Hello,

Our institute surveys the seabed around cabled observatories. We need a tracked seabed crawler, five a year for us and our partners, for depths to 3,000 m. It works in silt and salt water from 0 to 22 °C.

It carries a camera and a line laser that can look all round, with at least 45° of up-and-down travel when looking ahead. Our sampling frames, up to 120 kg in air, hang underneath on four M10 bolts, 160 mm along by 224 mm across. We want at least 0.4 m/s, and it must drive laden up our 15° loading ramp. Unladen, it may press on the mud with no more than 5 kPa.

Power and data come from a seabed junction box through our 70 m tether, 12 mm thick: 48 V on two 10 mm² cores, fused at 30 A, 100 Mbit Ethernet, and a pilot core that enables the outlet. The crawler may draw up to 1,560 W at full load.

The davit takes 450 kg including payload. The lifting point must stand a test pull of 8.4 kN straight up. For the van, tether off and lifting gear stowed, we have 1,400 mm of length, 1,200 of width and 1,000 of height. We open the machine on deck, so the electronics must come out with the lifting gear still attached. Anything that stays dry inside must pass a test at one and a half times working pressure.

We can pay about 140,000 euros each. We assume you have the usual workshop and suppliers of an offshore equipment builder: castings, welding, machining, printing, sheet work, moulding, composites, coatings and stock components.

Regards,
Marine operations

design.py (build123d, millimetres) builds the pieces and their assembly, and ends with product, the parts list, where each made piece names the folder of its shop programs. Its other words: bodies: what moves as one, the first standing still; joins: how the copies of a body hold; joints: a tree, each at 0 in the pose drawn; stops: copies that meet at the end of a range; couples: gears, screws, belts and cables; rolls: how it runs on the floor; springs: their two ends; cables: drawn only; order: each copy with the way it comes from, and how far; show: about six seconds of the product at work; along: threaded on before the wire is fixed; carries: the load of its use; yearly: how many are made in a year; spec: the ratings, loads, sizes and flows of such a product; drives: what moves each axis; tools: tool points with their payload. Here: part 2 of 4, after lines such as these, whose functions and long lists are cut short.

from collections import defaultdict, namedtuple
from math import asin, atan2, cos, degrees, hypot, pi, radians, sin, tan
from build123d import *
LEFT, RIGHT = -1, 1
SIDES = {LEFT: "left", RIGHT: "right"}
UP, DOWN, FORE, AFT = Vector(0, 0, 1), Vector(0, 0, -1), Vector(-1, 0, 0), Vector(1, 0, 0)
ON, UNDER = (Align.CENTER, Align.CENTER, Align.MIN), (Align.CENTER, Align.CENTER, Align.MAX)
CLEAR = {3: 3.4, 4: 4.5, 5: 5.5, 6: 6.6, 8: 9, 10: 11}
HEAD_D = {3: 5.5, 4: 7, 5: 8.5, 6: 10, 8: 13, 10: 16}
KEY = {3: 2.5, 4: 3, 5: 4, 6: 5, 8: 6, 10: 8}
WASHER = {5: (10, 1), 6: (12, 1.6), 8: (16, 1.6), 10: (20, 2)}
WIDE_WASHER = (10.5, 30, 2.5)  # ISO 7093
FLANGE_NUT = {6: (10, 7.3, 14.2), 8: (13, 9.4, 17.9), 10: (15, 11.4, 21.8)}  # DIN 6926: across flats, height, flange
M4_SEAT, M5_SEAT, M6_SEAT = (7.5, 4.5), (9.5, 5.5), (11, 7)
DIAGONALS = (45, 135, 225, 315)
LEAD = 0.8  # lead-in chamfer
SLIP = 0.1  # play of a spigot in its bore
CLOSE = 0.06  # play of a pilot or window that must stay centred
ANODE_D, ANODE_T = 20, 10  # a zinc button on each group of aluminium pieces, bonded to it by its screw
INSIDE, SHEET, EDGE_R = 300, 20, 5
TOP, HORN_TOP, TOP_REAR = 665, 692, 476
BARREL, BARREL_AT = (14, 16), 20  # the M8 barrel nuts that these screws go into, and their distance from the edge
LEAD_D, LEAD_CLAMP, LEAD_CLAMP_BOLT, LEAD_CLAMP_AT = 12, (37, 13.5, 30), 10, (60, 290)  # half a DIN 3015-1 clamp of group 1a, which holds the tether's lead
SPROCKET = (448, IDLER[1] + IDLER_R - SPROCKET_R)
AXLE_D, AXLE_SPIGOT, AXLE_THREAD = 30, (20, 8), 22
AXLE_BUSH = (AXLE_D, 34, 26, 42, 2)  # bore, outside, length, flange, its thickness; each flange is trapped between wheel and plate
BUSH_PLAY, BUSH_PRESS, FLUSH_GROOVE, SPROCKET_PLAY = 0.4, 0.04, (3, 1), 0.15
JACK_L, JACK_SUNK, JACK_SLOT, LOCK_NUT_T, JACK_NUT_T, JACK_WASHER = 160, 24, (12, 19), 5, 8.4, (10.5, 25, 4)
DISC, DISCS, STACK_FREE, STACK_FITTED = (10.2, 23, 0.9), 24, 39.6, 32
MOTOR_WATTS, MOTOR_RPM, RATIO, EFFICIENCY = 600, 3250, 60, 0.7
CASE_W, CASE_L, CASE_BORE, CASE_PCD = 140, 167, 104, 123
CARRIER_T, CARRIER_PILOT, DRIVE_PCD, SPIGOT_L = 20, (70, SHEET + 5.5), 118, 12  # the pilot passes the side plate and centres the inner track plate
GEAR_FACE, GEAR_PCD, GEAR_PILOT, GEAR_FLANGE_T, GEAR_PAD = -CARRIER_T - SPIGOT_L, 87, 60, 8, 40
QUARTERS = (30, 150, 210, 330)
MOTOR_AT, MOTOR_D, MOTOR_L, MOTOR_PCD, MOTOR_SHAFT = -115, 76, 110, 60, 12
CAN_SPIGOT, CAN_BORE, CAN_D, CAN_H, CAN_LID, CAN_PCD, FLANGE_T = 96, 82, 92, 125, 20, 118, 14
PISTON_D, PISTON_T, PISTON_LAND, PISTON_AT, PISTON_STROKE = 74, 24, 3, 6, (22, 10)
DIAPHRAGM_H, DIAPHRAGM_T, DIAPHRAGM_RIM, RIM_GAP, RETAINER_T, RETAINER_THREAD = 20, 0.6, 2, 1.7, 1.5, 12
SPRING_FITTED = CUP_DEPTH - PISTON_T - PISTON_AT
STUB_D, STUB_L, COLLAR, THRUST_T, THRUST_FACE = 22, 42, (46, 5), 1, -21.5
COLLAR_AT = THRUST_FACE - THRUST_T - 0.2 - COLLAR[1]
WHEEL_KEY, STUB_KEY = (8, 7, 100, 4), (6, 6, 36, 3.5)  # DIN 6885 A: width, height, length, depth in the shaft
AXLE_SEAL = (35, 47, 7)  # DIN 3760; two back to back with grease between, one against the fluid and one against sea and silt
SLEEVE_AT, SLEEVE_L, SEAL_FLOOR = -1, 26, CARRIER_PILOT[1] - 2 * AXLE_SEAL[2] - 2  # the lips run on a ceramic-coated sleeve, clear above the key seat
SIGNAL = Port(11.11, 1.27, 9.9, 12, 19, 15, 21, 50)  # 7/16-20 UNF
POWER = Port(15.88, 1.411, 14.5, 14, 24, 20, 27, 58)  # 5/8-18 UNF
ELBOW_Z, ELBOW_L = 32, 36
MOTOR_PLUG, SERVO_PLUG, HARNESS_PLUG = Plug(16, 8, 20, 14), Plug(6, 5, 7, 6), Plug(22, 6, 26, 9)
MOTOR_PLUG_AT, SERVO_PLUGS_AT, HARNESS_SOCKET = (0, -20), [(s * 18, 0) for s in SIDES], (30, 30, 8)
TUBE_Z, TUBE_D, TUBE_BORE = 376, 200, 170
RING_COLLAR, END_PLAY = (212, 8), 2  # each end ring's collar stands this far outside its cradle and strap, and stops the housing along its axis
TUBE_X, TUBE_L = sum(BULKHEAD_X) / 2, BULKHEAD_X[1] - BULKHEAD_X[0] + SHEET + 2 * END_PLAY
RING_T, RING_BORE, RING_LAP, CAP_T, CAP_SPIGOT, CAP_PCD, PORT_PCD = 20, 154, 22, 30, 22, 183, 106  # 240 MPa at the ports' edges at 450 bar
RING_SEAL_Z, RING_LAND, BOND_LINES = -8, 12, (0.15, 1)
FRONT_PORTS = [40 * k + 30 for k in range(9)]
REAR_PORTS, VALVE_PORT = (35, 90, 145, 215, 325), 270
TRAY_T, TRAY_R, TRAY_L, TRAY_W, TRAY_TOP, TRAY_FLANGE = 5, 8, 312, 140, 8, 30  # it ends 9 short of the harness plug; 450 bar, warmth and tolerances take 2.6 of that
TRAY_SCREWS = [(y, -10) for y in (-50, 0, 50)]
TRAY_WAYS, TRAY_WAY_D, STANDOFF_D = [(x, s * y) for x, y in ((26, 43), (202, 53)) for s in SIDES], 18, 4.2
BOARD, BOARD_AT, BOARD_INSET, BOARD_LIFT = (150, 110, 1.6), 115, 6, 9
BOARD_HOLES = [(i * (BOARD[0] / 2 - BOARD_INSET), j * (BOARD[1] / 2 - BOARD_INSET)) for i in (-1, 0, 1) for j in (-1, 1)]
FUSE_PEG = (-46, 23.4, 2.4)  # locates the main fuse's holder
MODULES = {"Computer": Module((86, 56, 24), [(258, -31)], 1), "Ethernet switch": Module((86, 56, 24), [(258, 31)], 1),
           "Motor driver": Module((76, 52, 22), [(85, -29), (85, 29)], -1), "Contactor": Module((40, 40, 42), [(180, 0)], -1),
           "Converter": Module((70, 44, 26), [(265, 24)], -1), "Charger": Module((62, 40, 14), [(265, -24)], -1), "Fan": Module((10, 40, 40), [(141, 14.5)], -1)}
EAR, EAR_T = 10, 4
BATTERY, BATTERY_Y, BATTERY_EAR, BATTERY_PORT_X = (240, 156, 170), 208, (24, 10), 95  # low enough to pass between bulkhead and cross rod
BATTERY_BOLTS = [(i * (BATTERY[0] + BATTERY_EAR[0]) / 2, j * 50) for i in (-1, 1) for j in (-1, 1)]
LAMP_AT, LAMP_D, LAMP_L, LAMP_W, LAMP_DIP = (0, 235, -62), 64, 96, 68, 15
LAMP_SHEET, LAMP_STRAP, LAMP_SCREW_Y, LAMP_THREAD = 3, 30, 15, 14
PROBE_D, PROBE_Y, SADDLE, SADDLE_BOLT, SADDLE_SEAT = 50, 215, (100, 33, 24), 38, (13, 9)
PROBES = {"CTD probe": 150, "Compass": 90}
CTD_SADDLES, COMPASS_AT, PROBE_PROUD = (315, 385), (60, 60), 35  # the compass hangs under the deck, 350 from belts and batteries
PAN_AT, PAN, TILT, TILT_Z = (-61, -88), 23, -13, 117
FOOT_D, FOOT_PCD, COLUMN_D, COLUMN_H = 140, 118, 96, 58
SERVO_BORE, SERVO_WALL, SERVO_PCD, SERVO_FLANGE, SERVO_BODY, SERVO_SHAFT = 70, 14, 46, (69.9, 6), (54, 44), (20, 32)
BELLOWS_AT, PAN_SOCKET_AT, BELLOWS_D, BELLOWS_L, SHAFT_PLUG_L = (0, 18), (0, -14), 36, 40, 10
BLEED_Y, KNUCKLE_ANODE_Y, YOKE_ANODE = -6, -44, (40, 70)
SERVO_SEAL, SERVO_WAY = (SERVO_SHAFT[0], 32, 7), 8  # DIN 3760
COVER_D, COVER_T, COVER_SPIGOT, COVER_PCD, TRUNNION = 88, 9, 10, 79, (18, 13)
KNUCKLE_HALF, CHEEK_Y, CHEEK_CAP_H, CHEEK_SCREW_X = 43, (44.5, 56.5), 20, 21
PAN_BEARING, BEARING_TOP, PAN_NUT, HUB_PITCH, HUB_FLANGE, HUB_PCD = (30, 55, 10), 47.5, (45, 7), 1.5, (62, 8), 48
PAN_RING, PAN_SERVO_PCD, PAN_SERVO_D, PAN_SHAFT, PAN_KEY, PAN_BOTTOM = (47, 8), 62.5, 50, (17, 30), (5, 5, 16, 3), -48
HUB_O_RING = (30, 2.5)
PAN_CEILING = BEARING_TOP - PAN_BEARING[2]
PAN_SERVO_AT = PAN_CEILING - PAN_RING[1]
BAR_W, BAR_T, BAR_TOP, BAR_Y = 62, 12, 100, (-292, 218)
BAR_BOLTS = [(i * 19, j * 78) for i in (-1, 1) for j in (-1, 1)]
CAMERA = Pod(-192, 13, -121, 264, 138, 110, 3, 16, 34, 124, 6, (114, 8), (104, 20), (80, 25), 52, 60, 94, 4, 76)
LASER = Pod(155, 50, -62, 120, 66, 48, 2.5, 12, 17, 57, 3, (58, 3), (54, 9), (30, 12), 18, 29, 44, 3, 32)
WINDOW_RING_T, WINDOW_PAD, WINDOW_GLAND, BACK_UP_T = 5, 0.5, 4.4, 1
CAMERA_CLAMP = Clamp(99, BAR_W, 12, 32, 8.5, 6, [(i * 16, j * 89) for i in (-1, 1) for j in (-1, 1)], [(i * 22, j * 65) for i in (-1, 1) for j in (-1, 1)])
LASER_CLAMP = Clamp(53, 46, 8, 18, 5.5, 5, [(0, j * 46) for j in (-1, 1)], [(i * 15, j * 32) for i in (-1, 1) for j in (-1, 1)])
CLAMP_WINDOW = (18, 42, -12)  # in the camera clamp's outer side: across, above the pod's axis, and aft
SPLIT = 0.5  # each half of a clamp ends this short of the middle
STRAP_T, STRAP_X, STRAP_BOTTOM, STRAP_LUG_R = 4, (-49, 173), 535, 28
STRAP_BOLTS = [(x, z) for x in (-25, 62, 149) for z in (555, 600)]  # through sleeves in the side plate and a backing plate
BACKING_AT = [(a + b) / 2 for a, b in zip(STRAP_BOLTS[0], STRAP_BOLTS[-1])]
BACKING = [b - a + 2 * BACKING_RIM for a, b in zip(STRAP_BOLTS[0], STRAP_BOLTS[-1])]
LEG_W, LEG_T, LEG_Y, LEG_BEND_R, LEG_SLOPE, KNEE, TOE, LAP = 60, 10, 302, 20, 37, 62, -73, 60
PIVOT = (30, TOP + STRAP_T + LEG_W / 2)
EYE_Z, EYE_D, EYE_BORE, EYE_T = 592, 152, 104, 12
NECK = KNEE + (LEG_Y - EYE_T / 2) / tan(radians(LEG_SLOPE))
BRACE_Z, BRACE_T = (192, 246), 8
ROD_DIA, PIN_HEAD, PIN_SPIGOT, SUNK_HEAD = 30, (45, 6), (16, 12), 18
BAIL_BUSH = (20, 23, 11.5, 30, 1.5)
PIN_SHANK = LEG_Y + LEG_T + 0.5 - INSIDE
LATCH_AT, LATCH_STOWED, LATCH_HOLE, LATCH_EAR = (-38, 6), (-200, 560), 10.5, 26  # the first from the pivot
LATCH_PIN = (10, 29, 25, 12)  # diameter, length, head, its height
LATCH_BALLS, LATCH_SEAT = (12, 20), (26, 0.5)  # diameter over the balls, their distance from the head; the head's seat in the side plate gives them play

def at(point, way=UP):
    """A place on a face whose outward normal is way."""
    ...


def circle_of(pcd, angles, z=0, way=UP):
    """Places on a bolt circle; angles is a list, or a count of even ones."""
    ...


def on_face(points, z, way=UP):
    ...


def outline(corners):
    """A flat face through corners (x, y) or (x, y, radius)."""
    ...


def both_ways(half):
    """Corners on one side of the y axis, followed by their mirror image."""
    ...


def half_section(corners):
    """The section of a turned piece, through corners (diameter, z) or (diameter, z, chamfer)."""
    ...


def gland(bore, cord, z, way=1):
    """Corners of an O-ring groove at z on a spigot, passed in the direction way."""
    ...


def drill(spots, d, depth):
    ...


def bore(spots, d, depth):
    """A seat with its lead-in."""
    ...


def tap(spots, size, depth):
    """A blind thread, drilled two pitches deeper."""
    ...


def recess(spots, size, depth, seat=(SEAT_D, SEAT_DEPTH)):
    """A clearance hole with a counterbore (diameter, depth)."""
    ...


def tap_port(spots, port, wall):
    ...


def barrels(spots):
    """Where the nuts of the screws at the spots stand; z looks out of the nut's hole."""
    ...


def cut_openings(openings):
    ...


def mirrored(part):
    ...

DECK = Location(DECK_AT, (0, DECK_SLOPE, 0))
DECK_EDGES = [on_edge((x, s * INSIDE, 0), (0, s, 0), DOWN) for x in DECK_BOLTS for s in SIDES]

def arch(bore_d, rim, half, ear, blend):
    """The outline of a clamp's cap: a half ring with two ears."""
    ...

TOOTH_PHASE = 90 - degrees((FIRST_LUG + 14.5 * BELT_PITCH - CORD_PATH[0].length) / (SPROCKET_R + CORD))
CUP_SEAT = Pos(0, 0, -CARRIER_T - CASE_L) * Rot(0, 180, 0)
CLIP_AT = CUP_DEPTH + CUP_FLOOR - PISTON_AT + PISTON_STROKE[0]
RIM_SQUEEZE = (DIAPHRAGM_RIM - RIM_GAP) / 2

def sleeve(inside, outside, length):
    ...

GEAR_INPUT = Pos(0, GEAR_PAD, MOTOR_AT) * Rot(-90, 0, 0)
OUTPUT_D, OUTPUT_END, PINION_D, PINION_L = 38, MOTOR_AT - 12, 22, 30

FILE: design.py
def make_gearbox_case():
    with BuildPart() as case:
        revolve(half_section([(0, MOTOR_AT - 38), (74, MOTOR_AT - 38, 3), (74, GEAR_FACE - GEAR_FLANGE_T), (CASE_BORE - 3, GEAR_FACE - GEAR_FLANGE_T),
                              (CASE_BORE - 3, GEAR_FACE), (GEAR_PILOT - 0.04, GEAR_FACE), (GEAR_PILOT - 0.04, GEAR_FACE + 3, 0.5), (0, GEAR_FACE + 3)]), Axis.Z)
        with Locations(GEAR_INPUT):
            Box(64, 64, GEAR_PAD, align=UNDER)
        drill([at((0, 0, 0))], OUTPUT_D + 0.1, -OUTPUT_END + 0.2)
        drill([GEAR_INPUT], PINION_D + 0.1, PINION_L + 0.2)
        drill([GEAR_INPUT * Pos(0, 0, -7.95)], PINION_D + 10.1, 8.1)
        drill([GEAR_INPUT], 40, 3)
        drill(circle_of(GEAR_PCD, QUARTERS, GEAR_FACE), CLEAR[6], GEAR_FLANGE_T)
        drill([GEAR_INPUT * p for p in circle_of(MOTOR_PCD, DIAGONALS)], 5, 12)
    return case.part


def make_gearbox_output():
    with BuildPart() as shaft:
        step = MOTOR_AT + PINION_D / 2 + 1
        revolve(half_section([(0, OUTPUT_END), (18, OUTPUT_END), (18, step), (OUTPUT_D, step), (OUTPUT_D, COLLAR_AT), (STUB_D, COLLAR_AT, 0.5),
                              (STUB_D, COLLAR_AT - STUB_L - 2), (0, COLLAR_AT - STUB_L - 2)]), Axis.Z)
        with Locations((0, 0, COLLAR_AT)):
            Box(STUB_D / 2 + 2.8, STUB_KEY[0], STUB_L, align=(Align.MIN, Align.CENTER, Align.MAX), mode=Mode.SUBTRACT)
    return shaft.part


def flatted(d, flat):
    """The section of a shaft with a flat toward +x."""
    with BuildSketch() as section:
        Circle(d / 2)
        split(bisect_by=Plane.YZ.offset(d / 2 - flat), keep=Keep.BOTTOM)
    return section.sketch


def keyed_mouths(spots, plug):
    """Sockets for a keyed plug."""
    for spot in spots:
        extrude(spot * flatted(plug.nose, plug.nose / 8), plug.sunk + 0.5, dir=-spot.z_axis.direction, mode=Mode.SUBTRACT)


def make_inner_plug(plug):
    """Stands on its socket's face."""
    with BuildPart() as unit:
        Cylinder(plug.d / 2, plug.height, align=ON)
        extrude(flatted(plug.nose, plug.nose / 8), plug.sunk, dir=DOWN)
    return unit.part


def make_gearbox_input():
    with BuildPart() as pinion:
        revolve(half_section([(0, -PINION_L), (PINION_D, -PINION_L, 4), (PINION_D, -16), (PINION_D + 10, -16), (PINION_D + 10, -8), (PINION_D, -8), (PINION_D, -4), (0, -4)]), Axis.Z)
        extrude(flatted(MOTOR_SHAFT, 1), -23, mode=Mode.SUBTRACT)
    return pinion.part


def make_motor_stator():
    with BuildPart() as stator:
        revolve(half_section([(MOTOR_SHAFT + 0.1, -2.5), (39.96, -2.5), (39.96, 0), (MOTOR_D, 0, 1), (MOTOR_D, MOTOR_L, 2), (0, MOTOR_L), (0, MOTOR_L - 6),
                              (MOTOR_SHAFT + 0.1, MOTOR_L - 6), (MOTOR_SHAFT + 0.1, MOTOR_L - 20), (41, MOTOR_L - 20), (41, 14), (MOTOR_SHAFT + 0.1, 14)]), Axis.Z)
        drill(circle_of(MOTOR_PCD, DIAGONALS, MOTOR_L), CLEAR[5], MOTOR_L)
        keyed_mouths(on_face([MOTOR_PLUG_AT], MOTOR_L), MOTOR_PLUG)
    return stator.part


def make_motor_rotor():
    with BuildPart() as rotor:
        revolve(half_section([(0, -3), (MOTOR_SHAFT, -3), (MOTOR_SHAFT, 14.2), (40, 14.2), (40, MOTOR_L - 20.2), (MOTOR_SHAFT, MOTOR_L - 20.2),
                              (MOTOR_SHAFT, MOTOR_L - 7), (0, MOTOR_L - 7)]), Axis.Z)
        extrude(flatted(MOTOR_SHAFT, 1), -22)
    return rotor.part


# Control housing: z runs outward along the tube and y is up

def make_end_ring():
    """Gives the cap its seal bore and threads. An O-ring seals it to the carbon tube, which shrinks onto it at depth; an elastic adhesive behind that only keeps it in."""
    (land, lap), (collar, collar_t) = (TUBE_BORE - 2 * gap for gap in BOND_LINES), RING_COLLAR
    groove = [(min(d, land), z) for d, z in gland(TUBE_BORE, 2.5, RING_SEAL_Z)]
    with BuildPart() as ring:
        revolve(half_section([(RING_BORE, -RING_LAP, 0.5), (lap, -RING_LAP, 1), (lap, -RING_LAND - 2), (land, -RING_LAND), *groove, (land, 0), (collar, 0, 1),
                              (collar, collar_t, 1), (TUBE_D, collar_t), (TUBE_D, RING_T, 0.5), (RING_BORE, RING_T, 1)]), Axis.Z)
        tap(circle_of(CAP_PCD, 6, RING_T), 6, 10.5)
    return ring.part


def make_control_tube():
    with BuildPart() as tube:
        revolve(half_section([(TUBE_BORE, 0, 1), (TUBE_D, 0), (TUBE_D, TUBE_L), (TUBE_BORE, TUBE_L, 1)]), Axis.Z)
    return tube.part


def sealed_cap(outside, thick, bore_d, spigot, cord, pcd, screw, count):
    """A cap on z = 0 whose spigot carries two O-rings."""
    with BuildPart() as cap:
        revolve(half_section([(0, -spigot), (bore_d - SLIP, -spigot, 1), *[c for z in gland_places(spigot) for c in gland(bore_d, cord, z)], (bore_d - SLIP, 0),
                              (outside, 0, 0.5), (outside, thick, 1), (0, thick)]), Axis.Z)
        drill(circle_of(pcd, count, thick), CLEAR[screw], thick)
    return cap.part


def gland_places(spigot):
    return [-round(0.7 * spigot), -round(0.3 * spigot)]


HARNESS_SCREWS = [(i * (HARNESS_SOCKET[0] + EAR) / 2, 0) for i in (-1, 1)]


def make_front_cap():
    with BuildPart() as cap:
        add(sealed_cap(TUBE_D, CAP_T, RING_BORE, CAP_SPIGOT, 3.5, CAP_PCD, 6, 6))
        tap_port(circle_of(PORT_PCD, FRONT_PORTS, CAP_T), SIGNAL, CAP_T + CAP_SPIGOT)
        tap(on_face(HARNESS_SCREWS, -CAP_SPIGOT, DOWN), 3, 7)
    return cap.part


def make_rear_cap():
    with BuildPart() as cap:
        add(sealed_cap(TUBE_D, CAP_T, RING_BORE, CAP_SPIGOT, 3.5, CAP_PCD, 6, 6))
        tap_port(circle_of(PORT_PCD, REAR_PORTS, CAP_T), POWER, CAP_T + CAP_SPIGOT)
        tap_port(circle_of(PORT_PCD, [VALVE_PORT], CAP_T), SIGNAL, CAP_T + CAP_SPIGOT)
        tap(on_face(TRAY_SCREWS, -CAP_SPIGOT, DOWN), 5, 10)
    return cap.part


def module_screws(module):
    return [(i * (module.size[0] + EAR) / 2, 0) for i in (-1, 1)]


TRAY_THREADS = [(x + dx, y) for m in MODULES.values() for x, y in m.spots for dx, _ in module_screws(m)]
TRAY_STANDOFFS = [(BOARD_AT + x, y) for x, y in BOARD_HOLES]


def make_electronics_tray():
    """Its top is z = 0, and its flange at x = 0 leads the heat into the rear cap."""
    with BuildPart() as tray:
        with BuildSketch(Plane.XZ):
            add(outline([(0, 0, TRAY_R + TRAY_T), (TRAY_L, 0), (TRAY_L, -TRAY_T), (TRAY_T, -TRAY_T, TRAY_R), (TRAY_T, -TRAY_FLANGE), (0, -TRAY_FLANGE)]))
        extrude(amount=TRAY_W / 2, both=True)
        drill([at((0, y, z - TRAY_TOP), FORE) for y, z in TRAY_SCREWS], CLEAR[5], TRAY_T)
        drill(on_face(TRAY_THREADS, 0), 3, TRAY_T)
        drill(on_face(TRAY_STANDOFFS, 0), STANDOFF_D, TRAY_T)
        drill(on_face(TRAY_WAYS, 0), TRAY_WAY_D, TRAY_T)
    return tray.part


def make_power_board():
    with BuildPart() as board:
        with BuildSketch():
            Rectangle(*BOARD[:2])
            cut_openings([(x, y, 3.2) for x, y in BOARD_HOLES] + [FUSE_PEG])
        extrude(amount=BOARD[2])
    return board.part


def eared_box(size, ear, holes, d):
    """A bought module with a mounting ear at each end."""
    with BuildPart() as unit:
        Box(*size, align=ON)
        fillet(unit.edges().filter_by(Axis.Z), min(size) / 12)
        Box(size[0] + 2 * ear[0], 2 * max(y for _, y in holes) + 1.4 * ear[0], ear[1], align=ON)
        drill(on_face(holes, ear[1]), d, ear[1])
    return unit.part


def make_module(name):
    return eared_box(MODULES[name].size, (EAR, EAR_T), module_screws(MODULES[name]), CLEAR[3])


def make_harness_socket():
    """Gathers the front cap's wires, so that the cap unplugs from the tray."""
    with BuildPart() as socket:
        add(eared_box(HARNESS_SOCKET, (EAR, EAR_T), HARNESS_SCREWS, CLEAR[3]))
        keyed_mouths([at((0, 0, HARNESS_SOCKET[2]))], HARNESS_PLUG)
    return socket.part


def make_fan():
    """With the tray, it carries the modules' 95 W at full drive to the tube's wall and the caps."""
    thick, _, side = MODULES["Fan"].size
    with BuildPart() as fan:
        add(make_module("Fan"))
        with BuildSketch(Plane.YZ):
            with Locations((0, (side + EAR_T) / 2)):
                Circle(side / 2 - 3)
                Circle(side / 5, mode=Mode.SUBTRACT)
                with PolarLocations(side / 4, 4, 45):
                    Rectangle(side / 2, 2, mode=Mode.SUBTRACT)
        extrude(amount=thick / 2, both=True, mode=Mode.SUBTRACT)
    return fan.part


def make_battery():
    with BuildPart() as pack:
        add(eared_box(BATTERY, BATTERY_EAR, BATTERY_BOLTS, CLEAR[8]))
        drill([at((BATTERY_PORT_X, 0, BATTERY[2]))], POWER.thread, POWER.stud + 2)
    return pack.part


# Lamps and sensors

def make_lamp_bracket():
    """Hangs from z = 0"""
    drop, inner = -LAMP_AT[2] - SHEET / 2, LAMP_W / 2
    with BuildPart() as bracket:
        with BuildSketch(Plane.YZ):
            add(outline([(-inner - LAMP_SHEET, 0, 2 * LAMP_SHEET + 1), (inner + LAMP_SHEET, 0, 2 * LAMP_SHEET + 1), (inner + LAMP_SHEET, -drop - LAMP_STRAP),
                         (inner, -drop - LAMP_STRAP), (inner, -LAMP_SHEET, LAMP_SHEET + 1), (-inner, -LAMP_SHEET, LAMP_SHEET + 1), (-inner, -drop - LAMP_STRAP),
                         (-inner - LAMP_SHEET, -drop - LAMP_STRAP)]))
        extrude(amount=LAMP_STRAP / 2, both=True)
        with BuildSketch(Plane.XZ):
            SlotCenterToCenter(2 * drop, LAMP_STRAP, rotation=90)
        extrude(amount=LAMP_W, both=True, mode=Mode.INTERSECT)
        drill(on_face([(0, s * LAMP_SCREW_Y) for s in SIDES], 0), CLEAR[6], LAMP_SHEET)
        drill([at((0, LAMP_W, -drop), (0, 1, 0))], CLEAR[6], 2 * LAMP_W)
    return bracket.part


def make_lamp():
    """Shines toward -z."""
    with BuildPart() as lamp:
        revolve(half_section([(0, 4 - LAMP_L / 2), (LAMP_D - 12, 4 - LAMP_L / 2), (LAMP_D - 10, -LAMP_L / 2), (LAMP_D, -LAMP_L / 2, 1), (LAMP_D, LAMP_L / 2, 5), (0, LAMP_L / 2)]), Axis.Z)
        Cylinder(10, LAMP_W, rotation=(90, 0, 0))
        drill([at((0, s * LAMP_W / 2, 0), (0, s, 0)) for s in SIDES], 6, LAMP_THREAD)
        drill([at((0, 0, LAMP_L / 2))], SIGNAL.thread, SIGNAL.stud + 2)
    return lamp.part


def make_probe(name):
    """Hangs from its connector's face at z = 0."""
    length = PROBES[name]
    with BuildPart() as probe:
        revolve(half_section([(0, 0), (PROBE_D, 0, 2), (PROBE_D, 18 - length), (PROBE_D - 22, 12 - length), (PROBE_D - 22, -length, 2), (0, -length)]), Axis.Z)
        drill([at((0, 0, 0))], SIGNAL.thread, SIGNAL.stud + 2)
    return probe.part


def half_clamp(hole):
    """Half of a probe's clamp"""
    with BuildPart() as saddle:
        with BuildSketch():
            add(outline(both_ways([(SADDLE[0] / 2, SPLIT), (SADDLE[0] / 2, SADDLE[1], 3)])))
            Circle(PROBE_D / 2, mode=Mode.SUBTRACT)
        extrude(amount=SADDLE[2] / 2, both=True)
        drill([at((s * SADDLE_BOLT, SADDLE[1], 0), (0, 1, 0)) for s in SIDES], hole, SADDLE[1])
    return saddle.part


def make_probe_saddle():
    return half_clamp(6)


def make_probe_cap():
    return half_clamp(CLEAR[6])


# Pan-tilt unit

HUB_SEAL_AT = COLUMN_H - AXLE_SEAL[2] - 0.5
FOOT_ANODE = (FOOT_PCD / 2, 0, FLANGE_T)


def make_pan_housing():
    """Stands in the deck, whose top is z = 0. The bearing stands proud of its seat, so that the clamp bears on it."""
    web, ceiling = AXLE_SEAL[1] - 3, PAN_CEILING + 0.2
    with BuildPart() as housing:
        revolve(half_section([(SERVO_BORE, PAN_BOTTOM, 1), (COLUMN_D, PAN_BOTTOM, LEAD), (COLUMN_D, 0), (FOOT_D, 0, 0.5), (FOOT_D, FLANGE_T, 2), (COLUMN_D, FLANGE_T),
                              (COLUMN_D, COLUMN_H, 2), (AXLE_SEAL[1], COLUMN_H, 0.5), (AXLE_SEAL[1], HUB_SEAL_AT), (web, HUB_SEAL_AT), (web, BEARING_TOP),
                              (PAN_BEARING[1], BEARING_TOP), (PAN_BEARING[1], ceiling, 0.5), (SERVO_BORE, ceiling)]), Axis.Z)
        drill([*circle_of(FOOT_PCD, DIAGONALS, FLANGE_T), at(FOOT_ANODE)], 6, FLANGE_T)
        tap(circle_of(COVER_PCD, DIAGONALS, PAN_BOTTOM, DOWN), 4, 10)
        tap(circle_of(PAN_SERVO_PCD, 6, ceiling, DOWN), 3, 8)
    return housing.part


HUB_END, HUB_TOP = PAN_SERVO_AT + 0.5, COLUMN_H + 1 + HUB_FLANGE[1]
HUB_RELIEF = (PAN_BEARING[0] - 2.2, PAN_CEILING - 1.5, PAN_CEILING + 1)  # diameter, from, to
HUB_KEYWAY_TO = PAN_SHAFT[0] / 2 + PAN_KEY[1] - PAN_KEY[3] + 0.3


def make_pan_hub():
    """Carries the head in the pan bearing. Its hard anodised journal runs in the lip seal, and its end has a thread M30 x 1.5"""
    seat, journal, flange, under = PAN_BEARING[0], AXLE_SEAL[0], HUB_FLANGE[0] - CLOSE, HUB_TOP - HUB_FLANGE[1]
    relief, start, end = HUB_RELIEF
    with BuildPart() as hub:
        revolve(half_section([(PAN_SHAFT[0], HUB_END, 0.5), (seat, HUB_END, 1), (seat, start), (relief, start), (relief, end), (seat, end), (seat, BEARING_TOP),
                              (journal, BEARING_TOP, LEAD), (journal, under), (flange, under, 0.5), (flange, HUB_TOP, 0.5), (PAN_SHAFT[0], HUB_TOP)]), Axis.Z)
        with Locations((0, 0, HUB_END)):
            Box(HUB_KEYWAY_TO, PAN_KEY[0], HUB_TOP - HUB_END, align=(Align.MIN, Align.CENTER, Align.MIN), mode=Mode.SUBTRACT)
        recess(circle_of(HUB_PCD, DIAGONALS, under, DOWN), 5, HUB_FLANGE[1], M5_SEAT)
    return hub.part


def make_bearing_clamp():
    """The actuator's screws draw it against the pan bearing's outer ring"""
    with BuildPart() as ring:
        revolve(half_section([(PAN_RING[0], 0), (SERVO_BORE - SLIP, 0), (SERVO_BORE - SLIP, PAN_RING[1], 0.5), (PAN_RING[0], PAN_RING[1], 0.5)]), Axis.Z)
        drill(circle_of(PAN_SERVO_PCD, 6, PAN_RING[1]), CLEAR[3], PAN_RING[1])
    return ring.part


def make_bearing_ring(inner):
    bore_d, outside, width = PAN_BEARING
    race = (bore_d + outside) / 2
    return sleeve(bore_d, race - 0.1, width) if inner else sleeve(race + 0.1, outside, width)


def make_hub_nut():
    """DIN 981 KM 6; it bears on z = 0."""
    outside, height = PAN_NUT
    with BuildPart() as nut:
        revolve(half_section([(PAN_BEARING[0], 0), (outside - 7, 0), (outside, 2), (outside, height), (PAN_BEARING[0], height)]), Axis.Z)
        with PolarLocations(outside / 2, 4):
            Box(4, 5, height, align=ON, mode=Mode.SUBTRACT)
    return nut.part


def servo_cover(middle):
    with BuildPart() as cover:
        revolve(half_section([(0, -COVER_SPIGOT), (SERVO_BORE - SLIP, -COVER_SPIGOT, 1), *gland(SERVO_BORE, 2.5, -COVER_SPIGOT / 2), (SERVO_BORE - SLIP, 0),
                              (COVER_D + 2, 0, 0.5), (COVER_D + 2, COVER_T, 0.5), *middle]), Axis.Z)
        recess(circle_of(COVER_PCD, DIAGONALS, COVER_T), 4, COVER_T, M4_SEAT)
    return cover.part


def make_pan_cover():
    with BuildPart() as cover:
        add(servo_cover([(0, COVER_T)]))
        tap_port(on_face([PAN_SOCKET_AT, BELLOWS_AT], COVER_T), SIGNAL, COVER_T + COVER_SPIGOT)
    return cover.part


def make_tilt_cover():
    """Carries the yoke's idle pin"""
    pin, end = TRUNNION[0] - SLIP, COVER_T + TRUNNION[1]
    return servo_cover([(pin, COVER_T), (pin, end, LEAD), (0, end)])


KNUCKLE_FOOT = COLUMN_H + 1 - TILT_Z


def make_tilt_housing():
    """Is bolted onto the pan hub; z runs along the tilt axis toward its cover, and y is up."""
    radius, back = COVER_D / 2 + 1, KNUCKLE_HALF - COVER_T
    shaft_face, foot = at((0, 0, -KNUCKLE_HALF), DOWN), at((0, KNUCKLE_FOOT, 0), (0, -1, 0))
    with BuildPart() as housing:
        with BuildSketch(Plane.XY.offset(back)):
            Circle(radius)
            Rectangle(2 * radius, -KNUCKLE_FOOT, align=(Align.CENTER, Align.MAX))
        extrude(amount=-back - KNUCKLE_HALF)
        bore([at((0, 0, back))], SERVO_BORE, back + KNUCKLE_HALF - SERVO_WALL)
        bore([shaft_face], SERVO_SEAL[1], SERVO_SEAL[2] + 0.5)
        drill([shaft_face], SERVO_SHAFT[0] + 4, SERVO_WALL)
        tap(circle_of(COVER_PCD, DIAGONALS, back), 4, 10)
        recess(circle_of(SERVO_PCD, 4, -KNUCKLE_HALF, DOWN), 4, SERVO_WALL, M4_SEAT)
        bore([foot], *HUB_FLANGE)
        drill([foot], HUB_O_RING[0] + 2 * HUB_O_RING[1], HUB_FLANGE[1] + 0.8 * HUB_O_RING[1])
        drill([foot], SERVO_WAY + 4, -KNUCKLE_FOOT)
        tap([foot * p for p in circle_of(HUB_PCD, DIAGONALS, -HUB_FLANGE[1])], 5, 11)
        drill([at((radius, BLEED_Y, 0), AFT)], 6, 15)
        tap([at((radius, KNUCKLE_ANODE_Y, 0), AFT)], 6, 11.5)
    return housing.part


SERVO_BACK = -SERVO_FLANGE[1] - SERVO_BODY[1]


def servo_shell(shaft, body):
    """An actuator's section: its flange bears on z = 0, and the shaft points to +z."""
    flange, flange_t = SERVO_FLANGE
    return half_section([(shaft + 0.1, 0), (flange, 0, 0.5), (flange, -flange_t), (body, -flange_t), (body, SERVO_BACK, 1), (12.1, SERVO_BACK),
                         (12.1, -20.2), (36.1, -20.2), (36.1, -3.8), (shaft + 0.1, -3.8)])


def servo_spindle(d, length):
    return half_section([(SERVO_WAY, SERVO_BACK), (12, SERVO_BACK), (12, -20), (36, -20), (36, -4), (d, -4), (d, length, 0.5), (SERVO_WAY, length)])


def make_servo_case():
    with BuildPart() as case:
        revolve(servo_shell(SERVO_SHAFT[0], SERVO_BODY[0]), Axis.Z)
        drill(circle_of(SERVO_PCD, 4), 4, 10)
    return case.part


def make_servo_output():
    d, length = SERVO_SHAFT
    with BuildPart() as shaft:
        revolve(servo_spindle(d, length), Axis.Z)
        with Locations((d / 2 - 1, 0, length - 8.5)):
            Box(2, d, 12, align=(Align.MIN, Align.CENTER, Align.CENTER), mode=Mode.SUBTRACT)
    return shaft.part


def make_pan_servo_case():
    """One socket in its back takes the supply, and the other passes it on to the tilt actuator."""
    with BuildPart() as case:
        revolve(servo_shell(PAN_SHAFT[0], PAN_SERVO_D), Axis.Z)
        drill(circle_of(PAN_SERVO_PCD, 6), CLEAR[3], SERVO_FLANGE[1])
        keyed_mouths(on_face(SERVO_PLUGS_AT, SERVO_BACK, DOWN), SERVO_PLUG)
    return case.part


def make_pan_servo_output():
    """It comes with its key, DIN 6885 A."""
    (d, length), (width, height, key_l, sunk) = PAN_SHAFT, PAN_KEY
    with BuildPart() as shaft:
        revolve(servo_spindle(d - 0.03, length), Axis.Z)
        with BuildSketch(Plane.YZ.offset(d / 2 - sunk)):
            with Locations((0, length - 3 - key_l / 2)):
                SlotOverall(key_l, width, rotation=90)
        extrude(amount=height)
    return shaft.part


CHEEK_MID = sum(CHEEK_Y) / 2


def make_yoke():
    """The tilt axis is y. The right cap squeezes the shaft; the left one seats on its cheek, so that the bush stays round."""
    (inner, outer), top, wide = CHEEK_Y, BAR_TOP - BAR_T, BAR_BOLTS[-1][1] + 10
    with BuildPart() as yoke:
        with BuildSketch(Plane.YZ):
            add(outline(both_ways([(wide, top), (wide, 52, 12), (outer, 12, 12), (outer, SPLIT), (inner, SPLIT), (inner, COVER_D / 2 + 7, 8.5)])))
            with Locations((LEFT * CHEEK_MID, 0)):
                Rectangle(outer - inner, 2 * SPLIT)
        extrude(amount=BAR_W / 2, both=True)
        drill([at((0, wide, 0), (0, 1, 0))], SERVO_SHAFT[0], 2 * wide)
        tap(on_face(BAR_BOLTS, top), 8, 17)
        tap([at((i * CHEEK_SCREW_X, s * CHEEK_MID, s * SPLIT), DOWN) for i in SIDES for s in SIDES], 5, 12)
        tap([at((BAR_W / 2, *YOKE_ANODE), AFT)], 6, 12)
    return yoke.part


def make_yoke_cap():
    with BuildPart() as cap:
        with BuildSketch():
            add(outline(both_ways([(BAR_W / 2, SPLIT), (BAR_W / 2, CHEEK_CAP_H, 4)])))
            Circle(SERVO_SHAFT[0] / 2, mode=Mode.SUBTRACT)
        extrude(amount=(CHEEK_Y[1] - CHEEK_Y[0]) / 2, both=True)
        drill([at((s * CHEEK_SCREW_X, CHEEK_CAP_H, 0), (0, 1, 0)) for s in SIDES], CLEAR[5], CHEEK_CAP_H)
        drill([at((0, CHEEK_CAP_H, 0), (0, 1, 0))], 6, CHEEK_CAP_H)
    return cap.part


def make_sensor_bar():
    with BuildPart() as bar:
        with BuildSketch():
            with Locations((0, sum(BAR_Y) / 2)):
                RectangleRounded(BAR_W, BAR_Y[1] - BAR_Y[0], 4)
        extrude(amount=-BAR_T)
        drill(on_face(BAR_BOLTS, 0), CLEAR[8], BAR_T)
        drill(on_face([(x, pod.y + y) for pod, clamp in ((CAMERA, CAMERA_CLAMP), (LASER, LASER_CLAMP)) for x, y in clamp.hang], 0), CLEAR[6], BAR_T)
    return bar.part


def clamp_top(pod, clamp):
    """Hangs under the bar; z runs along the pod and y is up."""
    top = BAR_TOP - BAR_T - pod.z
    with BuildPart() as block:
        with BuildSketch():
            add(outline(both_ways([(clamp.half, SPLIT), (clamp.half, top - 10), (clamp.half - 6, top)])))
            Circle(pod.d / 2, mode=Mode.SUBTRACT)
        extrude(amount=clamp.thick / 2, both=True)
        tap([at((y, top, x), (0, 1, 0)) for x, y in clamp.hang], 6, 15)
        tap([at((y, SPLIT, x), (0, -1, 0)) for x, y in clamp.pinch], clamp.screw, 3 * clamp.screw)
    return block.part


def clamp_cap(pod, clamp):
    with BuildPart() as cap:
        extrude(arch(pod.d, clamp.rim, clamp.half, clamp.ear, clamp.blend), clamp.thick / 2, both=True)
        drill([at((y, clamp.ear, x), (0, 1, 0)) for x, y in clamp.pinch], CLEAR[clamp.screw], clamp.ear)
    return cap.part


def make_camera_clamp():
    with BuildPart() as block:
        add(clamp_top(CAMERA, CAMERA_CLAMP))
        drill([at((-CAMERA_CLAMP.half, *CLAMP_WINDOW[1:]), FORE)], CLAMP_WINDOW[0], CAMERA_CLAMP.half)
    return block.part


def make_camera_clamp_cap():
    return clamp_cap(CAMERA, CAMERA_CLAMP)


def make_laser_clamp():
    return clamp_top(LASER, LASER_CLAMP)


def make_laser_clamp_cap():
    return clamp_cap(LASER, LASER_CLAMP)


# Pods: z runs rearward from the front face

def window_seat(pod):
    return pod.recess[1] + pod.window[1] + WINDOW_PAD


def pod_body(pod):
    (lip, step), (mouth, sunk), end, gland_d, seat = pod.step, pod.recess, pod.length - pod.cap_t, pod.window[0] + 4, pod.window[0] + CLOSE
    with BuildPart() as body:
        revolve(half_section([(lip, 0, 1), (pod.d, 0, 1.5), (pod.d, end, 0.5), (pod.bore, end, 1), (pod.bore, pod.wall), (pod.aperture, pod.wall), (pod.aperture, window_seat(pod)),
                              (seat, window_seat(pod)), (seat, sunk + WINDOW_GLAND, 0.2), (gland_d, sunk + WINDOW_GLAND), (gland_d, sunk, 0.7), (mouth, sunk),
                              (mouth, step, 0.5), (lip, step)]), Axis.Z)
        tap(circle_of(pod.pcd, 4, end), pod.screw, 2 * pod.screw + 2)
        tap(circle_of(pod.ring_pcd, 4, sunk, DOWN), pod.ring_screw, 8)
    return body.part


def pod_cap(pod):
    with BuildPart() as cap:
        add(sealed_cap(pod.d, pod.cap_t, pod.bore, pod.spigot, pod.cord, pod.pcd, pod.screw, 4))
        drill(circle_of(pod.pcd, 4, pod.cap_t), HEAD_D[pod.screw] + 1, pod.screw + 1)
        tap_port([at((0, 0, pod.cap_t))], SIGNAL, pod.cap_t + pod.spigot)
        tap(circle_of(pod.module_pcd, 2, -pod.spigot, DOWN), pod.ring_screw, 8)
    return cap.part


def window_ring(pod):
    with BuildPart() as ring:
        revolve(half_section([(pod.window[0] - 10, 0), (pod.recess[0] - 0.3, 0), (pod.recess[0] - 0.3, WINDOW_RING_T, 0.5), (pod.window[0] - 10, WINDOW_RING_T, 2)]), Axis.Z)
        drill(circle_of(pod.ring_pcd, 4, WINDOW_RING_T), CLEAR[pod.ring_screw], WINDOW_RING_T)
    return ring.part

def pod_module(pod):
    """The camera or laser, standing on the cap's inner face with its lens at the window."""
    length, body = pod.length - pod.cap_t - pod.spigot - pod.wall, pod.module_pcd - 3 * pod.ring_screw
    with BuildPart() as unit:
        revolve(half_section([(14, 0), (pod.module_pcd + 10, 0), (pod.module_pcd + 10, 4), (body, 4), (body, 0.7 * length, 2), (pod.aperture - 4, 0.7 * length),
                              (pod.aperture - 4, length + 4, 1), (0, length + 4), (0, 12), (14, 12)]), Axis.Z)
        drill(circle_of(pod.module_pcd, 2, 4), CLEAR[pod.ring_screw], 4)
    return unit.part


def make_camera_pod():
    return pod_body(CAMERA)


def make_camera_cap():
    return pod_cap(CAMERA)


def make_camera_window_ring():
    return window_ring(CAMERA)


def make_laser_pod():
    return pod_body(LASER)


def make_laser_cap():
    return pod_cap(LASER)


def make_laser_window_ring():
    return window_ring(LASER)


# Bail: pieces lie as seen from the left, the pivot at their origin and z outward

STRAP_RELIEF = 6
FOOT_OUTLINE = [(LEG_W / 2, -LEG_W / 2, LEG_W / 2), (TOE, -LEG_W / 2, 3), (TOE, -18, 6), (-LEG_W / 2, KNEE - 14, 10)]


def make_left_bail_leg():
    miter, rise = LEG_T * tan(radians(LEG_SLOPE / 2)), EYE_T / 2 - LEG_Y
    with BuildPart() as leg:
        with BuildSketch(Plane.YZ):
            add(outline([(-LEG_W, 0), (KNEE, 0, LEG_BEND_R), (NECK, rise, LEG_BEND_R + LEG_T), (NECK + LAP, rise), (NECK + LAP, rise + LEG_T),
                         (NECK + miter, rise + LEG_T, LEG_BEND_R), (KNEE + miter, LEG_T, LEG_BEND_R + LEG_T), (-LEG_W, LEG_T)]))
        extrude(amount=-TOE + 1, both=True)
        extrude(outline([*FOOT_OUTLINE, (-LEG_W / 2, NECK + LAP + 1), (LEG_W / 2, NECK + LAP + 1)]), LEG_Y, both=True, mode=Mode.INTERSECT)
        drill([at((0, 0, LEG_T))], BAIL_BUSH[1], LEG_T)
        drill([at((*LATCH_AT, LEG_T))], LATCH_HOLE, LEG_T)
    return leg.part


def make_right_bail_leg():
    return mirrored(make_left_bail_leg())


def make_bail_brace():
    with BuildPart() as brace:
        extrude(outline(both_ways([(LEG_Y - (z - KNEE) * tan(radians(LEG_SLOPE)), z) for z in BRACE_Z])), BRACE_T / 2, both=True)
    return brace.part


def make_bail_eye():
    neck = LEG_W / 2 + 4
    with BuildPart() as eye:
        with BuildSketch():
            add(outline(both_ways([(neck, NECK - 6, 4), (neck, NECK + 32, 60), (EYE_D / 2 - 9, EYE_Z - 35)])))
            with Locations((0, EYE_Z)):
                Circle(EYE_D / 2)
                Circle(EYE_BORE / 2, mode=Mode.SUBTRACT)
        extrude(amount=EYE_T / 2, both=True)
    return eye.part


def make_left_load_strap():
    """Lies on the side plate's inner face, with two tabs bent warm over its top edge."""
    (x0, x1), x, reach = STRAP_X, PIVOT[0], STRAP_LUG_R + STRAP_RELIEF
    bend_at = TOP - EDGE_R
    with BuildPart() as strap:
        with BuildSketch():
            add(outline([(x0, STRAP_BOTTOM, 10), (x1, STRAP_BOTTOM, 10), (x1, bend_at), (x0, bend_at)]))
            with Locations((x, (PIVOT[1] + bend_at) / 2)):
                SlotCenterToCenter(PIVOT[1] - bend_at, 2 * STRAP_LUG_R, rotation=90)
            with Locations((x + LATCH_AT[0] / 2, PIVOT[1] + LATCH_AT[1] / 2)):
                SlotCenterToCenter(hypot(*LATCH_AT), LATCH_EAR, rotation=degrees(atan2(LATCH_AT[1], LATCH_AT[0])))
            with Locations(*[(x + s * (reach - STRAP_RELIEF / 2), bend_at) for s in SIDES]):
                SlotOverall(14, STRAP_RELIEF, rotation=90, mode=Mode.SUBTRACT)
            cut_openings([(*PIVOT, PIN_SPIGOT[0]), (x + LATCH_AT[0], PIVOT[1] + LATCH_AT[1], LATCH_HOLE)] + [(*p, CLEAR[8]) for p in STRAP_BOLTS])
        extrude(amount=-STRAP_T)
        tab = outline([(bend_at - 1, 0), (TOP, 0, EDGE_R), (TOP, SHEET), (TOP + STRAP_T, SHEET), (TOP + STRAP_T, -STRAP_T, EDGE_R + STRAP_T), (bend_at - 1, -STRAP_T)])
        for start, end in ((x0, x - reach), (x + reach, x1)):
            extrude(Plane.YZ.offset(start) * tab, end - start)
    return strap.part


def make_right_load_strap():
    return mirrored(make_left_load_strap())


def make_backing_plate():
    """Outside the side plate, under the nuts of a load strap"""
    with BuildPart() as plate:
        with BuildSketch():
            RectangleRounded(*BACKING, 10)
            cut_openings([(x - BACKING_AT[0], z - BACKING_AT[1], CLEAR[8]) for x, z in STRAP_BOLTS])
        extrude(amount=STRAP_T)
    return plate.part


def make_cross_rod():
    end, sunk = INSIDE - STRAP_T, PIN_SPIGOT[1] - STRAP_T + 1
    with BuildPart() as rod:
        revolve(half_section([(0, -end), (ROD_DIA, -end, LEAD), (ROD_DIA, end, LEAD), (0, end)]), Axis.Z)
        bore([at((0, 0, s * end), (0, 0, s)) for s in SIDES], PIN_SPIGOT[0], sunk)
        tap([at((0, 0, s * (end - sunk)), (0, 0, s)) for s in SIDES], 8, 20)
    return rod.part


def make_bail_pin():
    """Its shoulder at z = 0 clamps the strap to the cross rod."""
    (spigot, sunk), shank, top = PIN_SPIGOT, BAIL_BUSH[0] - 0.15, PIN_SHANK + PIN_HEAD[1]
    with BuildPart() as pin:
        revolve(half_section([(CLEAR[8], -sunk), (spigot - SLIP, -sunk, LEAD), (spigot - SLIP, 0), (shank, 0, 0.3), (shank, PIN_SHANK), (PIN_HEAD[0], PIN_SHANK, 0.5),
                              (PIN_HEAD[0], top, 1.5), (SUNK_HEAD, top), (CLEAR[8], top - (SUNK_HEAD - CLEAR[8]) / 2)]), Axis.Z)
    return pin.part


# Standard parts

def make_screw(size, length, washer=False, wide=False):
    """ISO 4762; with washer, the captive washer of ISO 10644 bears on z = 0."""
    d, t = WIDE_WASHER[1:] if wide else WASHER[size] if washer else (HEAD_D[size], 0)
    under = [(d, 0), (d, t), (HEAD_D[size], t)] if washer else [(d, 0)]
    with BuildPart() as screw:
        revolve(half_section([(0, t - length), (size, t - length, min(0.6, 0.12 * size)), (size, 0), *under, (HEAD_D[size], t + size, size / 10), (0, t + size)]), Axis.Z)
        with BuildSketch(Plane.XY.offset(t + size)):
            RegularPolygon(KEY[size] / 2, 6, major_radius=False)
        extrude(amount=-0.55 * size, mode=Mode.SUBTRACT)
    return screw.part


def keyed_screw(section, key, top, depth):
    with BuildPart() as screw:
        revolve(half_section(section), Axis.Z)
        with BuildSketch(Plane.XY.offset(top)):
            RegularPolygon(key / 2, 6, major_radius=False)
        extrude(amount=-depth, mode=Mode.SUBTRACT)
    return screw.part


def make_button_screw(size, length):
    """ISO 7380."""
    head, top = {5: 9.5, 6: 10.5, 8: 14}[size], 0.55 * size
    dome = [(head * across, top * up) for across, up in ((1, 0), (1, 0.16), (0.9, 0.4), (0.7, 0.8), (0.55, 1), (0, 1))]
    return keyed_screw([(0, -length), (size, -length, 0.6), (size, 0), *dome], {5: 3, 6: 4, 8: 5}[size], top, 0.33 * size)


def make_countersunk_screw():
    return keyed_screw([(0, -45), (8, -45, 0.6), (8, -4.96), (17.92, 0), (0, 0)], 5, 0, 3)


def make_set_screw(size, length):
    return keyed_screw([(0, -length), (size, -length, 0.6), (size, 0), (0, 0)], size / 2, 0, size / 2)


def make_fill_plug():
    return keyed_screw([(0, -CAN_LID), (10, -CAN_LID, 0.6), (10, 0), (16, 0), (16, 4, 0.5), (0, 4)], 5, 4, 4)


def hexagon(flats, height, shank=(0, 0), hole=0):
    with BuildPart() as part:
        with BuildSketch():
            RegularPolygon(flats / 2, 6, major_radius=False)
        extrude(amount=height)
        if shank[0]:
            Cylinder(shank[0] / 2, shank[1], align=UNDER)
        if hole:
            drill([at((0, 0, height))], hole, height - bool(shank[0]))
    return part.part


def make_flange_nut(size):
    """DIN 6926."""
    flats, height, flange = FLANGE_NUT[size]
    with BuildPart() as nut:
        add(hexagon(flats, height, hole=size))
        add(sleeve(size, flange, 1.5))
    return nut.part


BARREL_THREAD = at((BARREL[0] / 2, 0, 0), AFT)


def make_barrel_nut():
    """The slot in its end shows how its thread lies."""
    d, length = BARREL
    with BuildPart() as nut:
        Cylinder(d / 2, length)
        drill([BARREL_THREAD], 8, d)
        with Locations((0, 0, length / 2)):
            Box(d, 1.5, 1.5, align=UNDER, mode=Mode.SUBTRACT)
    return nut.part


def make_lead_clamp():
    """One half; the lead runs along z, and the ribs that grip it aren't drawn"""
    wide, high, long = LEAD_CLAMP
    with BuildPart() as half:
        with BuildSketch():
            Rectangle(wide, high, align=(Align.CENTER, Align.MIN))
            Circle(LEAD_D / 2, mode=Mode.SUBTRACT)
        extrude(amount=long / 2, both=True)
        drill([at((j * LEAD_CLAMP_BOLT, high, 0), (0, 1, 0)) for j in (-1, 1)], CLEAR[6], high)
    return half.part


def make_jack_screw():
    with BuildPart() as rod:
        Cylinder(5, JACK_L, align=UNDER)
    return rod.part


def make_disc_stack():
    """Discs to DIN 2093, face to face and back to back in turn, as fitted."""
    (inside, outside, thick), rise = DISC, STACK_FITTED / DISCS
    bore_side = [c for k in range(1, DISCS, 2) for c in ((outside - 1, (k - 1) * rise), (inside, k * rise - thick), (inside, k * rise + thick))]
    rim_side = [c for k in range(1, DISCS, 2) for c in ((outside, (k - 1) * rise + thick), (inside + 1, k * rise), (outside, (k + 1) * rise - thick))]
    with BuildPart() as stack:
        revolve(half_section([(outside, 0), *bore_side, (outside - 1, STACK_FITTED), (outside, STACK_FITTED), *rim_side[::-1]]), Axis.Z)
    return stack.part


def make_wear_sleeve():
    with BuildPart() as ring:
        revolve(half_section([(AXLE_D, 0, 0.5), (AXLE_SEAL[0], 0), (AXLE_SEAL[0], SLEEVE_L, 1), (AXLE_D, SLEEVE_L)]), Axis.Z)
    return ring.part


def make_clip():
    with BuildPart() as clip:
        add(sleeve(8, 16, 1))
        Box(8, 6.5, 1, align=(Align.MIN, Align.CENTER, Align.MIN), mode=Mode.SUBTRACT)
    return clip.part


def make_latch_pin():
    """Its head stands on z = 0; a ring stands for the balls that lock it."""
    (d, length, head, head_t), (balls, grip) = LATCH_PIN, LATCH_BALLS
    with BuildPart() as pin:
        revolve(half_section([(0, -length), (d, -length, 1), (d, -grip - 3), (balls, -grip - 2), (balls, -grip), (d, -grip), (d, 0), (head, 0),
                              (head, head_t, 2), (0, head_t)]), Axis.Z)
    return pin.part


def make_o_ring(inside, cord):
    with BuildPart() as ring:
        Torus((inside + cord) / 2, cord / 2)
    return ring.part


def make_bush(inside, outside, length, flange, flange_t):
    """The flange stands on z = 0."""
    with BuildPart() as bush:
        revolve(half_section([(inside, flange_t - length), (outside, flange_t - length, 0.5), (outside, 0), (flange, 0), (flange, flange_t), (inside, flange_t, 0.5)]), Axis.Z)
    return bush.part


def make_axle_bush():
    """Three grooves run along its bore."""
    (wide, deep), (inside, seat, length, flange, flange_t) = FLUSH_GROOVE, AXLE_BUSH
    with BuildPart() as bush:
        add(make_bush(inside, seat + BUSH_PRESS, length, flange, flange_t))
        with BuildSketch(Plane.XY.offset(flange_t)):
            with PolarLocations(AXLE_D / 2, 3, 90):
                Rectangle(2 * deep, wide)
        extrude(amount=-length, mode=Mode.SUBTRACT)
    return bush.part


def make_grommet():
    """Lines a way through the tray, whose top is z = 0."""
    hole, rim = TRAY_WAY_D - 3, TRAY_WAY_D + 3
    with BuildPart() as grommet:
        revolve(half_section([(hole, 1.5, 0.5), (rim, 1.5, 0.5), (rim, 0), (TRAY_WAY_D, 0), (TRAY_WAY_D, -TRAY_T), (rim, -TRAY_T), (rim, -TRAY_T - 1.5, 0.5),
                              (hole, -TRAY_T - 1.5, 0.5)]), Axis.Z)
    return grommet.part


def make_lip_seal(shaft, outside, width):
    """Its open side at z = 0 faces the fluid or the sea."""
    with BuildPart() as seal:
        revolve(half_section([(outside, 0), (outside, width), (shaft + 1, width), (shaft + 1, 3), (shaft - 0.5, 1.5), (shaft + 1, 0.5), (shaft + 4, 0.5),
                              (shaft + 4, width - 2), (outside - 3, width - 2), (outside - 3, 0)]), Axis.Z)
    return seal.part


def make_key(width, height, length, _):
    with BuildPart() as key:
        with BuildSketch(Plane.YZ):
            SlotOverall(length, width, rotation=90)
        extrude(amount=height)
    return key.part


def make_socket(port):
    with BuildPart() as socket:
        add(hexagon(port.hexagon, 8, (port.thread, port.stud)))
        Cylinder(port.nose / 2, 20, align=ON)
        extrude(Pos(0, 0, 20) * flatted(port.nose - 5, 1.5), -8, mode=Mode.SUBTRACT)  # keyed mouth
    return socket.part


def make_plug(port, elbow=False):
    """Stands on its socket's origin; the sleeve screws onto the nose."""
    tail = [(port.nose, 27), (port.nose, ELBOW_Z + port.nose / 2, 3), (0, ELBOW_Z + port.nose / 2)] if elbow else [(port.nose + 1, 27), (port.nose - 4, port.length), (0, port.length)]
    with BuildPart() as plug:
        revolve(half_section([(0, 20), (port.nose, 20), (port.nose, 9), (port.plug, 9, 0.5), (port.plug, 27, 1), *tail]), Axis.Z)
        if elbow:
            with Locations(at((0, 0, ELBOW_Z + 1), AFT)):
                Cylinder(port.nose / 2 - 2, ELBOW_L, align=ON)
    return plug.part


def make_bellows():
    with BuildPart() as unit:
        revolve(half_section([(0, -SIGNAL.stud), (SIGNAL.thread, -SIGNAL.stud), (SIGNAL.thread, 0), (BELLOWS_D, 0, 1), (BELLOWS_D, BELLOWS_L - 6, 2), (10, BELLOWS_L - 6),
                              (10, BELLOWS_L), (0, BELLOWS_L)]), Axis.Z)
    return unit.part


def make_relief_valve():
    with BuildPart() as valve:
        add(hexagon(16, 8, (SIGNAL.thread, SIGNAL.stud)))
        Cylinder(7, 16, align=ON)
    return valve.part


# Where every copy stands, in the order of assembly

spots, bodies, joins, joints, couples, drives, springs, stops, cables = defaultdict(list), defaultdict(list, frame=[]), [], [], [], [], [], [], []
WASHER_SCREWS, PLAIN_SCREWS, O_RINGS = {}, {}, {}


def place(piece, *locations, body="frame"):
    """Stands copies of a piece at the locations, and gives their names."""
    names = [f"{piece}-{len(spots[piece]) + k + 1}" for k in range(len(locations))]
    spots[piece] += locations
    bodies[body] += names
    return names


def copies(piece, shape):
    return [location * shape for location in spots[piece]]


def axis_of(location):
    return location.z_axis.direction


def put(names, way=None, travel=0):
    return {"put": names, "from": tuple(way), "travel": travel} if way else {"put": names}


def fit(piece, locations, travel, body="frame", held=None, how="press"):
    """The step that brings copies in along their own z axis; held names what they are joined to."""
    names = place(piece, *locations, body=body)
    joins.extend([name, held, how] for name in names if held)
    return put(names, axis_of(locations[0]), travel)


def screw(size, length, locations, body="frame", washer=False):
    piece = f"{'Washer screw' if washer else 'Screw'} M{size}x{length}"
    (WASHER_SCREWS if washer else PLAIN_SCREWS)[piece] = size, length
    return fit(piece, locations, length + 2, body)


def o_ring(inside, cord, locations, body="frame"):
    piece = f"O ring {inside}x{cord}"
    O_RINGS[piece] = inside, cord
    return {"put": place(piece, *locations, body=body), "in_place": "opened"}


def anode(location, body="frame", length=20):
    return [fit("Anode", [location], 15, body), screw(6, length, [location * Pos(0, 0, ANODE_T)], body)]


def barrel_nuts(plate, edges):
    """They are pushed in from the plate's hidden face."""
    return fit("Barrel nut", within(plate, barrels(edges)), 25)


def group(name, steps, way, travel):
    """Built aside, then brought in as one."""
    return [{"group": name, "steps": steps}, put([f"@{name}"], way, travel)]


def hinge(name, location, on="frame", **more):
    joints.append({"name": name, "type": "hinge", "on": on, "moves": name, "at": tuple(location.position), "axis": tuple(axis_of(location)), **more})


def facing(origin, way):
    """A frame whose z points along a level way, with y up."""
    return Location(Plane(origin, x_dir=UP.cross(Vector(way)), z_dir=way))


def upright(y):
    """The frame of an upright plate at y."""
    return facing((0, y, 0), (0, LEFT, 0))


def sideways(points, side, y, way=1):
    """Places at (x, z) on one side, y from the middle, looking outward (1) or inward (-1)."""
    return [facing((x, side * y, z), (0, side * way, 0)) for x, z in points]


def within(frame, locations):
    return [frame * p for p in locations]


FLIP = Rot(0, 180, 0)
plugs = {}


def socket(name, location, port, body="frame", elbow=False):
    """A bulkhead connector; its plug goes on with the harness."""
    plugs[name] = location, port, body, elbow
    return fit("Power socket" if port is POWER else "Signal socket", [location], 16, body)


PAN_BASE = DECK * Pos(*PAN_AT, SHEET / 2)
TURRET = PAN_BASE * Rot(0, 0, PAN) * Pos(0, 0, TILT_Z)
HEAD = TURRET * Rot(0, TILT, 0)
DRIVE = {s: sideways([SPROCKET], s, INSIDE)[0] for s in SIDES}
KEYED = {s: DRIVE[s] * Rot(0, 0, 90 + s * (90 - TOOTH_PHASE)) for s in SIDES}
CAPS = {s: facing((TUBE_X + s * (TUBE_L / 2 + RING_T), 0, TUBE_Z), (s, 0, 0)) for s in (-1, 1)}
TRAY = Pos(CAPS[1].position.X - CAP_SPIGOT, 0, TUBE_Z + TRAY_TOP) * Rot(0, 0, 180)
RATED_TORQUE = round(MOTOR_WATTS / (MOTOR_RPM * pi / 30) * RATIO * EFFICIENCY)


def probe_steps(name, saddles):
    """saddles: frames on the probe's axis, whose y points to the plate that carries them."""
    top, away = saddles[-1] * Pos(0, 0, PROBE_PROUD), -saddles[0].y_axis.direction
    backs, fronts, probe = place("Probe saddle", *saddles), place("Probe cap", *[f * Rot(0, 0, 180) for f in saddles]), place(name, top)
    behind, ahead = ([f * at((j * SADDLE_BOLT, y, 0), (0, y, 0)) for f in saddles for j in SIDES] for y in (SADDLE[1] + SHEET - SADDLE_SEAT[1], -SADDLE[1]))
    joins.extend([half, probe[0], "clamp"] for half in backs + fronts)
    return [put(backs, away, 40), {**screw(6, 25, behind, washer=True), "travel": 40}, put(probe, away, 40), put(fronts, away, 40),
            screw(6, 50, ahead, washer=True), socket(name, top, SIGNAL)]


def deck_steps():
    steps = [put(place("Deck", DECK)), barrel_nuts(DECK, DECK_EDGES)]
    for s, side in SIDES.items():
        top = DECK * Pos(LAMP_AT[0], s * LAMP_AT[1], -SHEET / 2)
        pivot = DECK * Pos(LAMP_AT[0], s * LAMP_AT[1], LAMP_AT[2])
        lamp, (outer, inner) = pivot * Rot(0, 90 - LAMP_DIP, 0), (pivot * at((0, j * (LAMP_W / 2 + LAMP_SHEET), 0), (0, j, 0)) for j in (s, -s))
        steps += [put(place("Lamp bracket", top), -axis_of(DECK), 20),
                  screw(6, 20, within(top, on_face([(0, j * LAMP_SCREW_Y) for j in SIDES], -LAMP_SHEET, DOWN))),
                  put(place("Lamp", lamp), -axis_of(DECK), 70), screw(6, 12, [outer]), *anode(inner, length=25),
                  socket(f"{side} lamp", lamp * Pos(0, 0, LAMP_L / 2), SIGNAL)]
    return steps + probe_steps("Compass", [DECK * facing((*COMPASS_AT, -SHEET / 2 - SADDLE[1]), AFT)])


def compensator_steps(s):
    body, cup = f"{SIDES[s]} compensator", DRIVE[s] * CUP_SEAT
    piston, inward = cup * Pos(0, 0, PISTON_AT - SPIGOT_L), -axis_of(cup)
    crown = piston * Pos(0, 0, -DIAPHRAGM_T) * FLIP
    shell, spring = place("Compensator cup", cup), place("Compensator spring", piston * Pos(0, 0, PISTON_T))
    plunger, clip = place("Compensator piston", piston, body=body), place("Rod clip", piston * Pos(0, 0, CLIP_AT), body=body)
    hat, rim = place("Diaphragm", cup * Pos(0, 0, -SPIGOT_L), body=body), place("Diaphragm rim", cup * Pos(0, 0, -SPIGOT_L - RIM_GAP - RIM_SQUEEZE))
    # The fluid holds the piston against its spring, and the sea gets in behind it.
    joints.append({"name": body, "type": "slide", "on": "frame", "moves": body, "at": tuple(piston.position), "axis": tuple(axis_of(cup)),
                   "range": [-PISTON_STROKE[0], PISTON_STROKE[1]], "holds_by": "load"})
    stops.extend([{"joint": body, "at": -PISTON_STROKE[0], "between": clip + shell}, {"joint": body, "at": PISTON_STROKE[1], "between": plunger + shell}])
    springs.append({"copy": spring[0], "from": ["frame", tuple((piston * Pos(0, 0, PISTON_T + SPRING_FITTED)).position)],
                    "to": [body, tuple((piston * Pos(0, 0, PISTON_T)).position)]})
    joins.append(clip + plunger + ["snap"])
    return [put(shell), put(spring, inward, 80), put(plunger, inward, 115), put(clip, -piston.x_axis.direction, 15), put(hat + rim, inward, 25),
            fit("Retainer plate", [crown], 10, body), fit("Retainer screw", [crown * Pos(0, 0, RETAINER_T)], 15, body)]
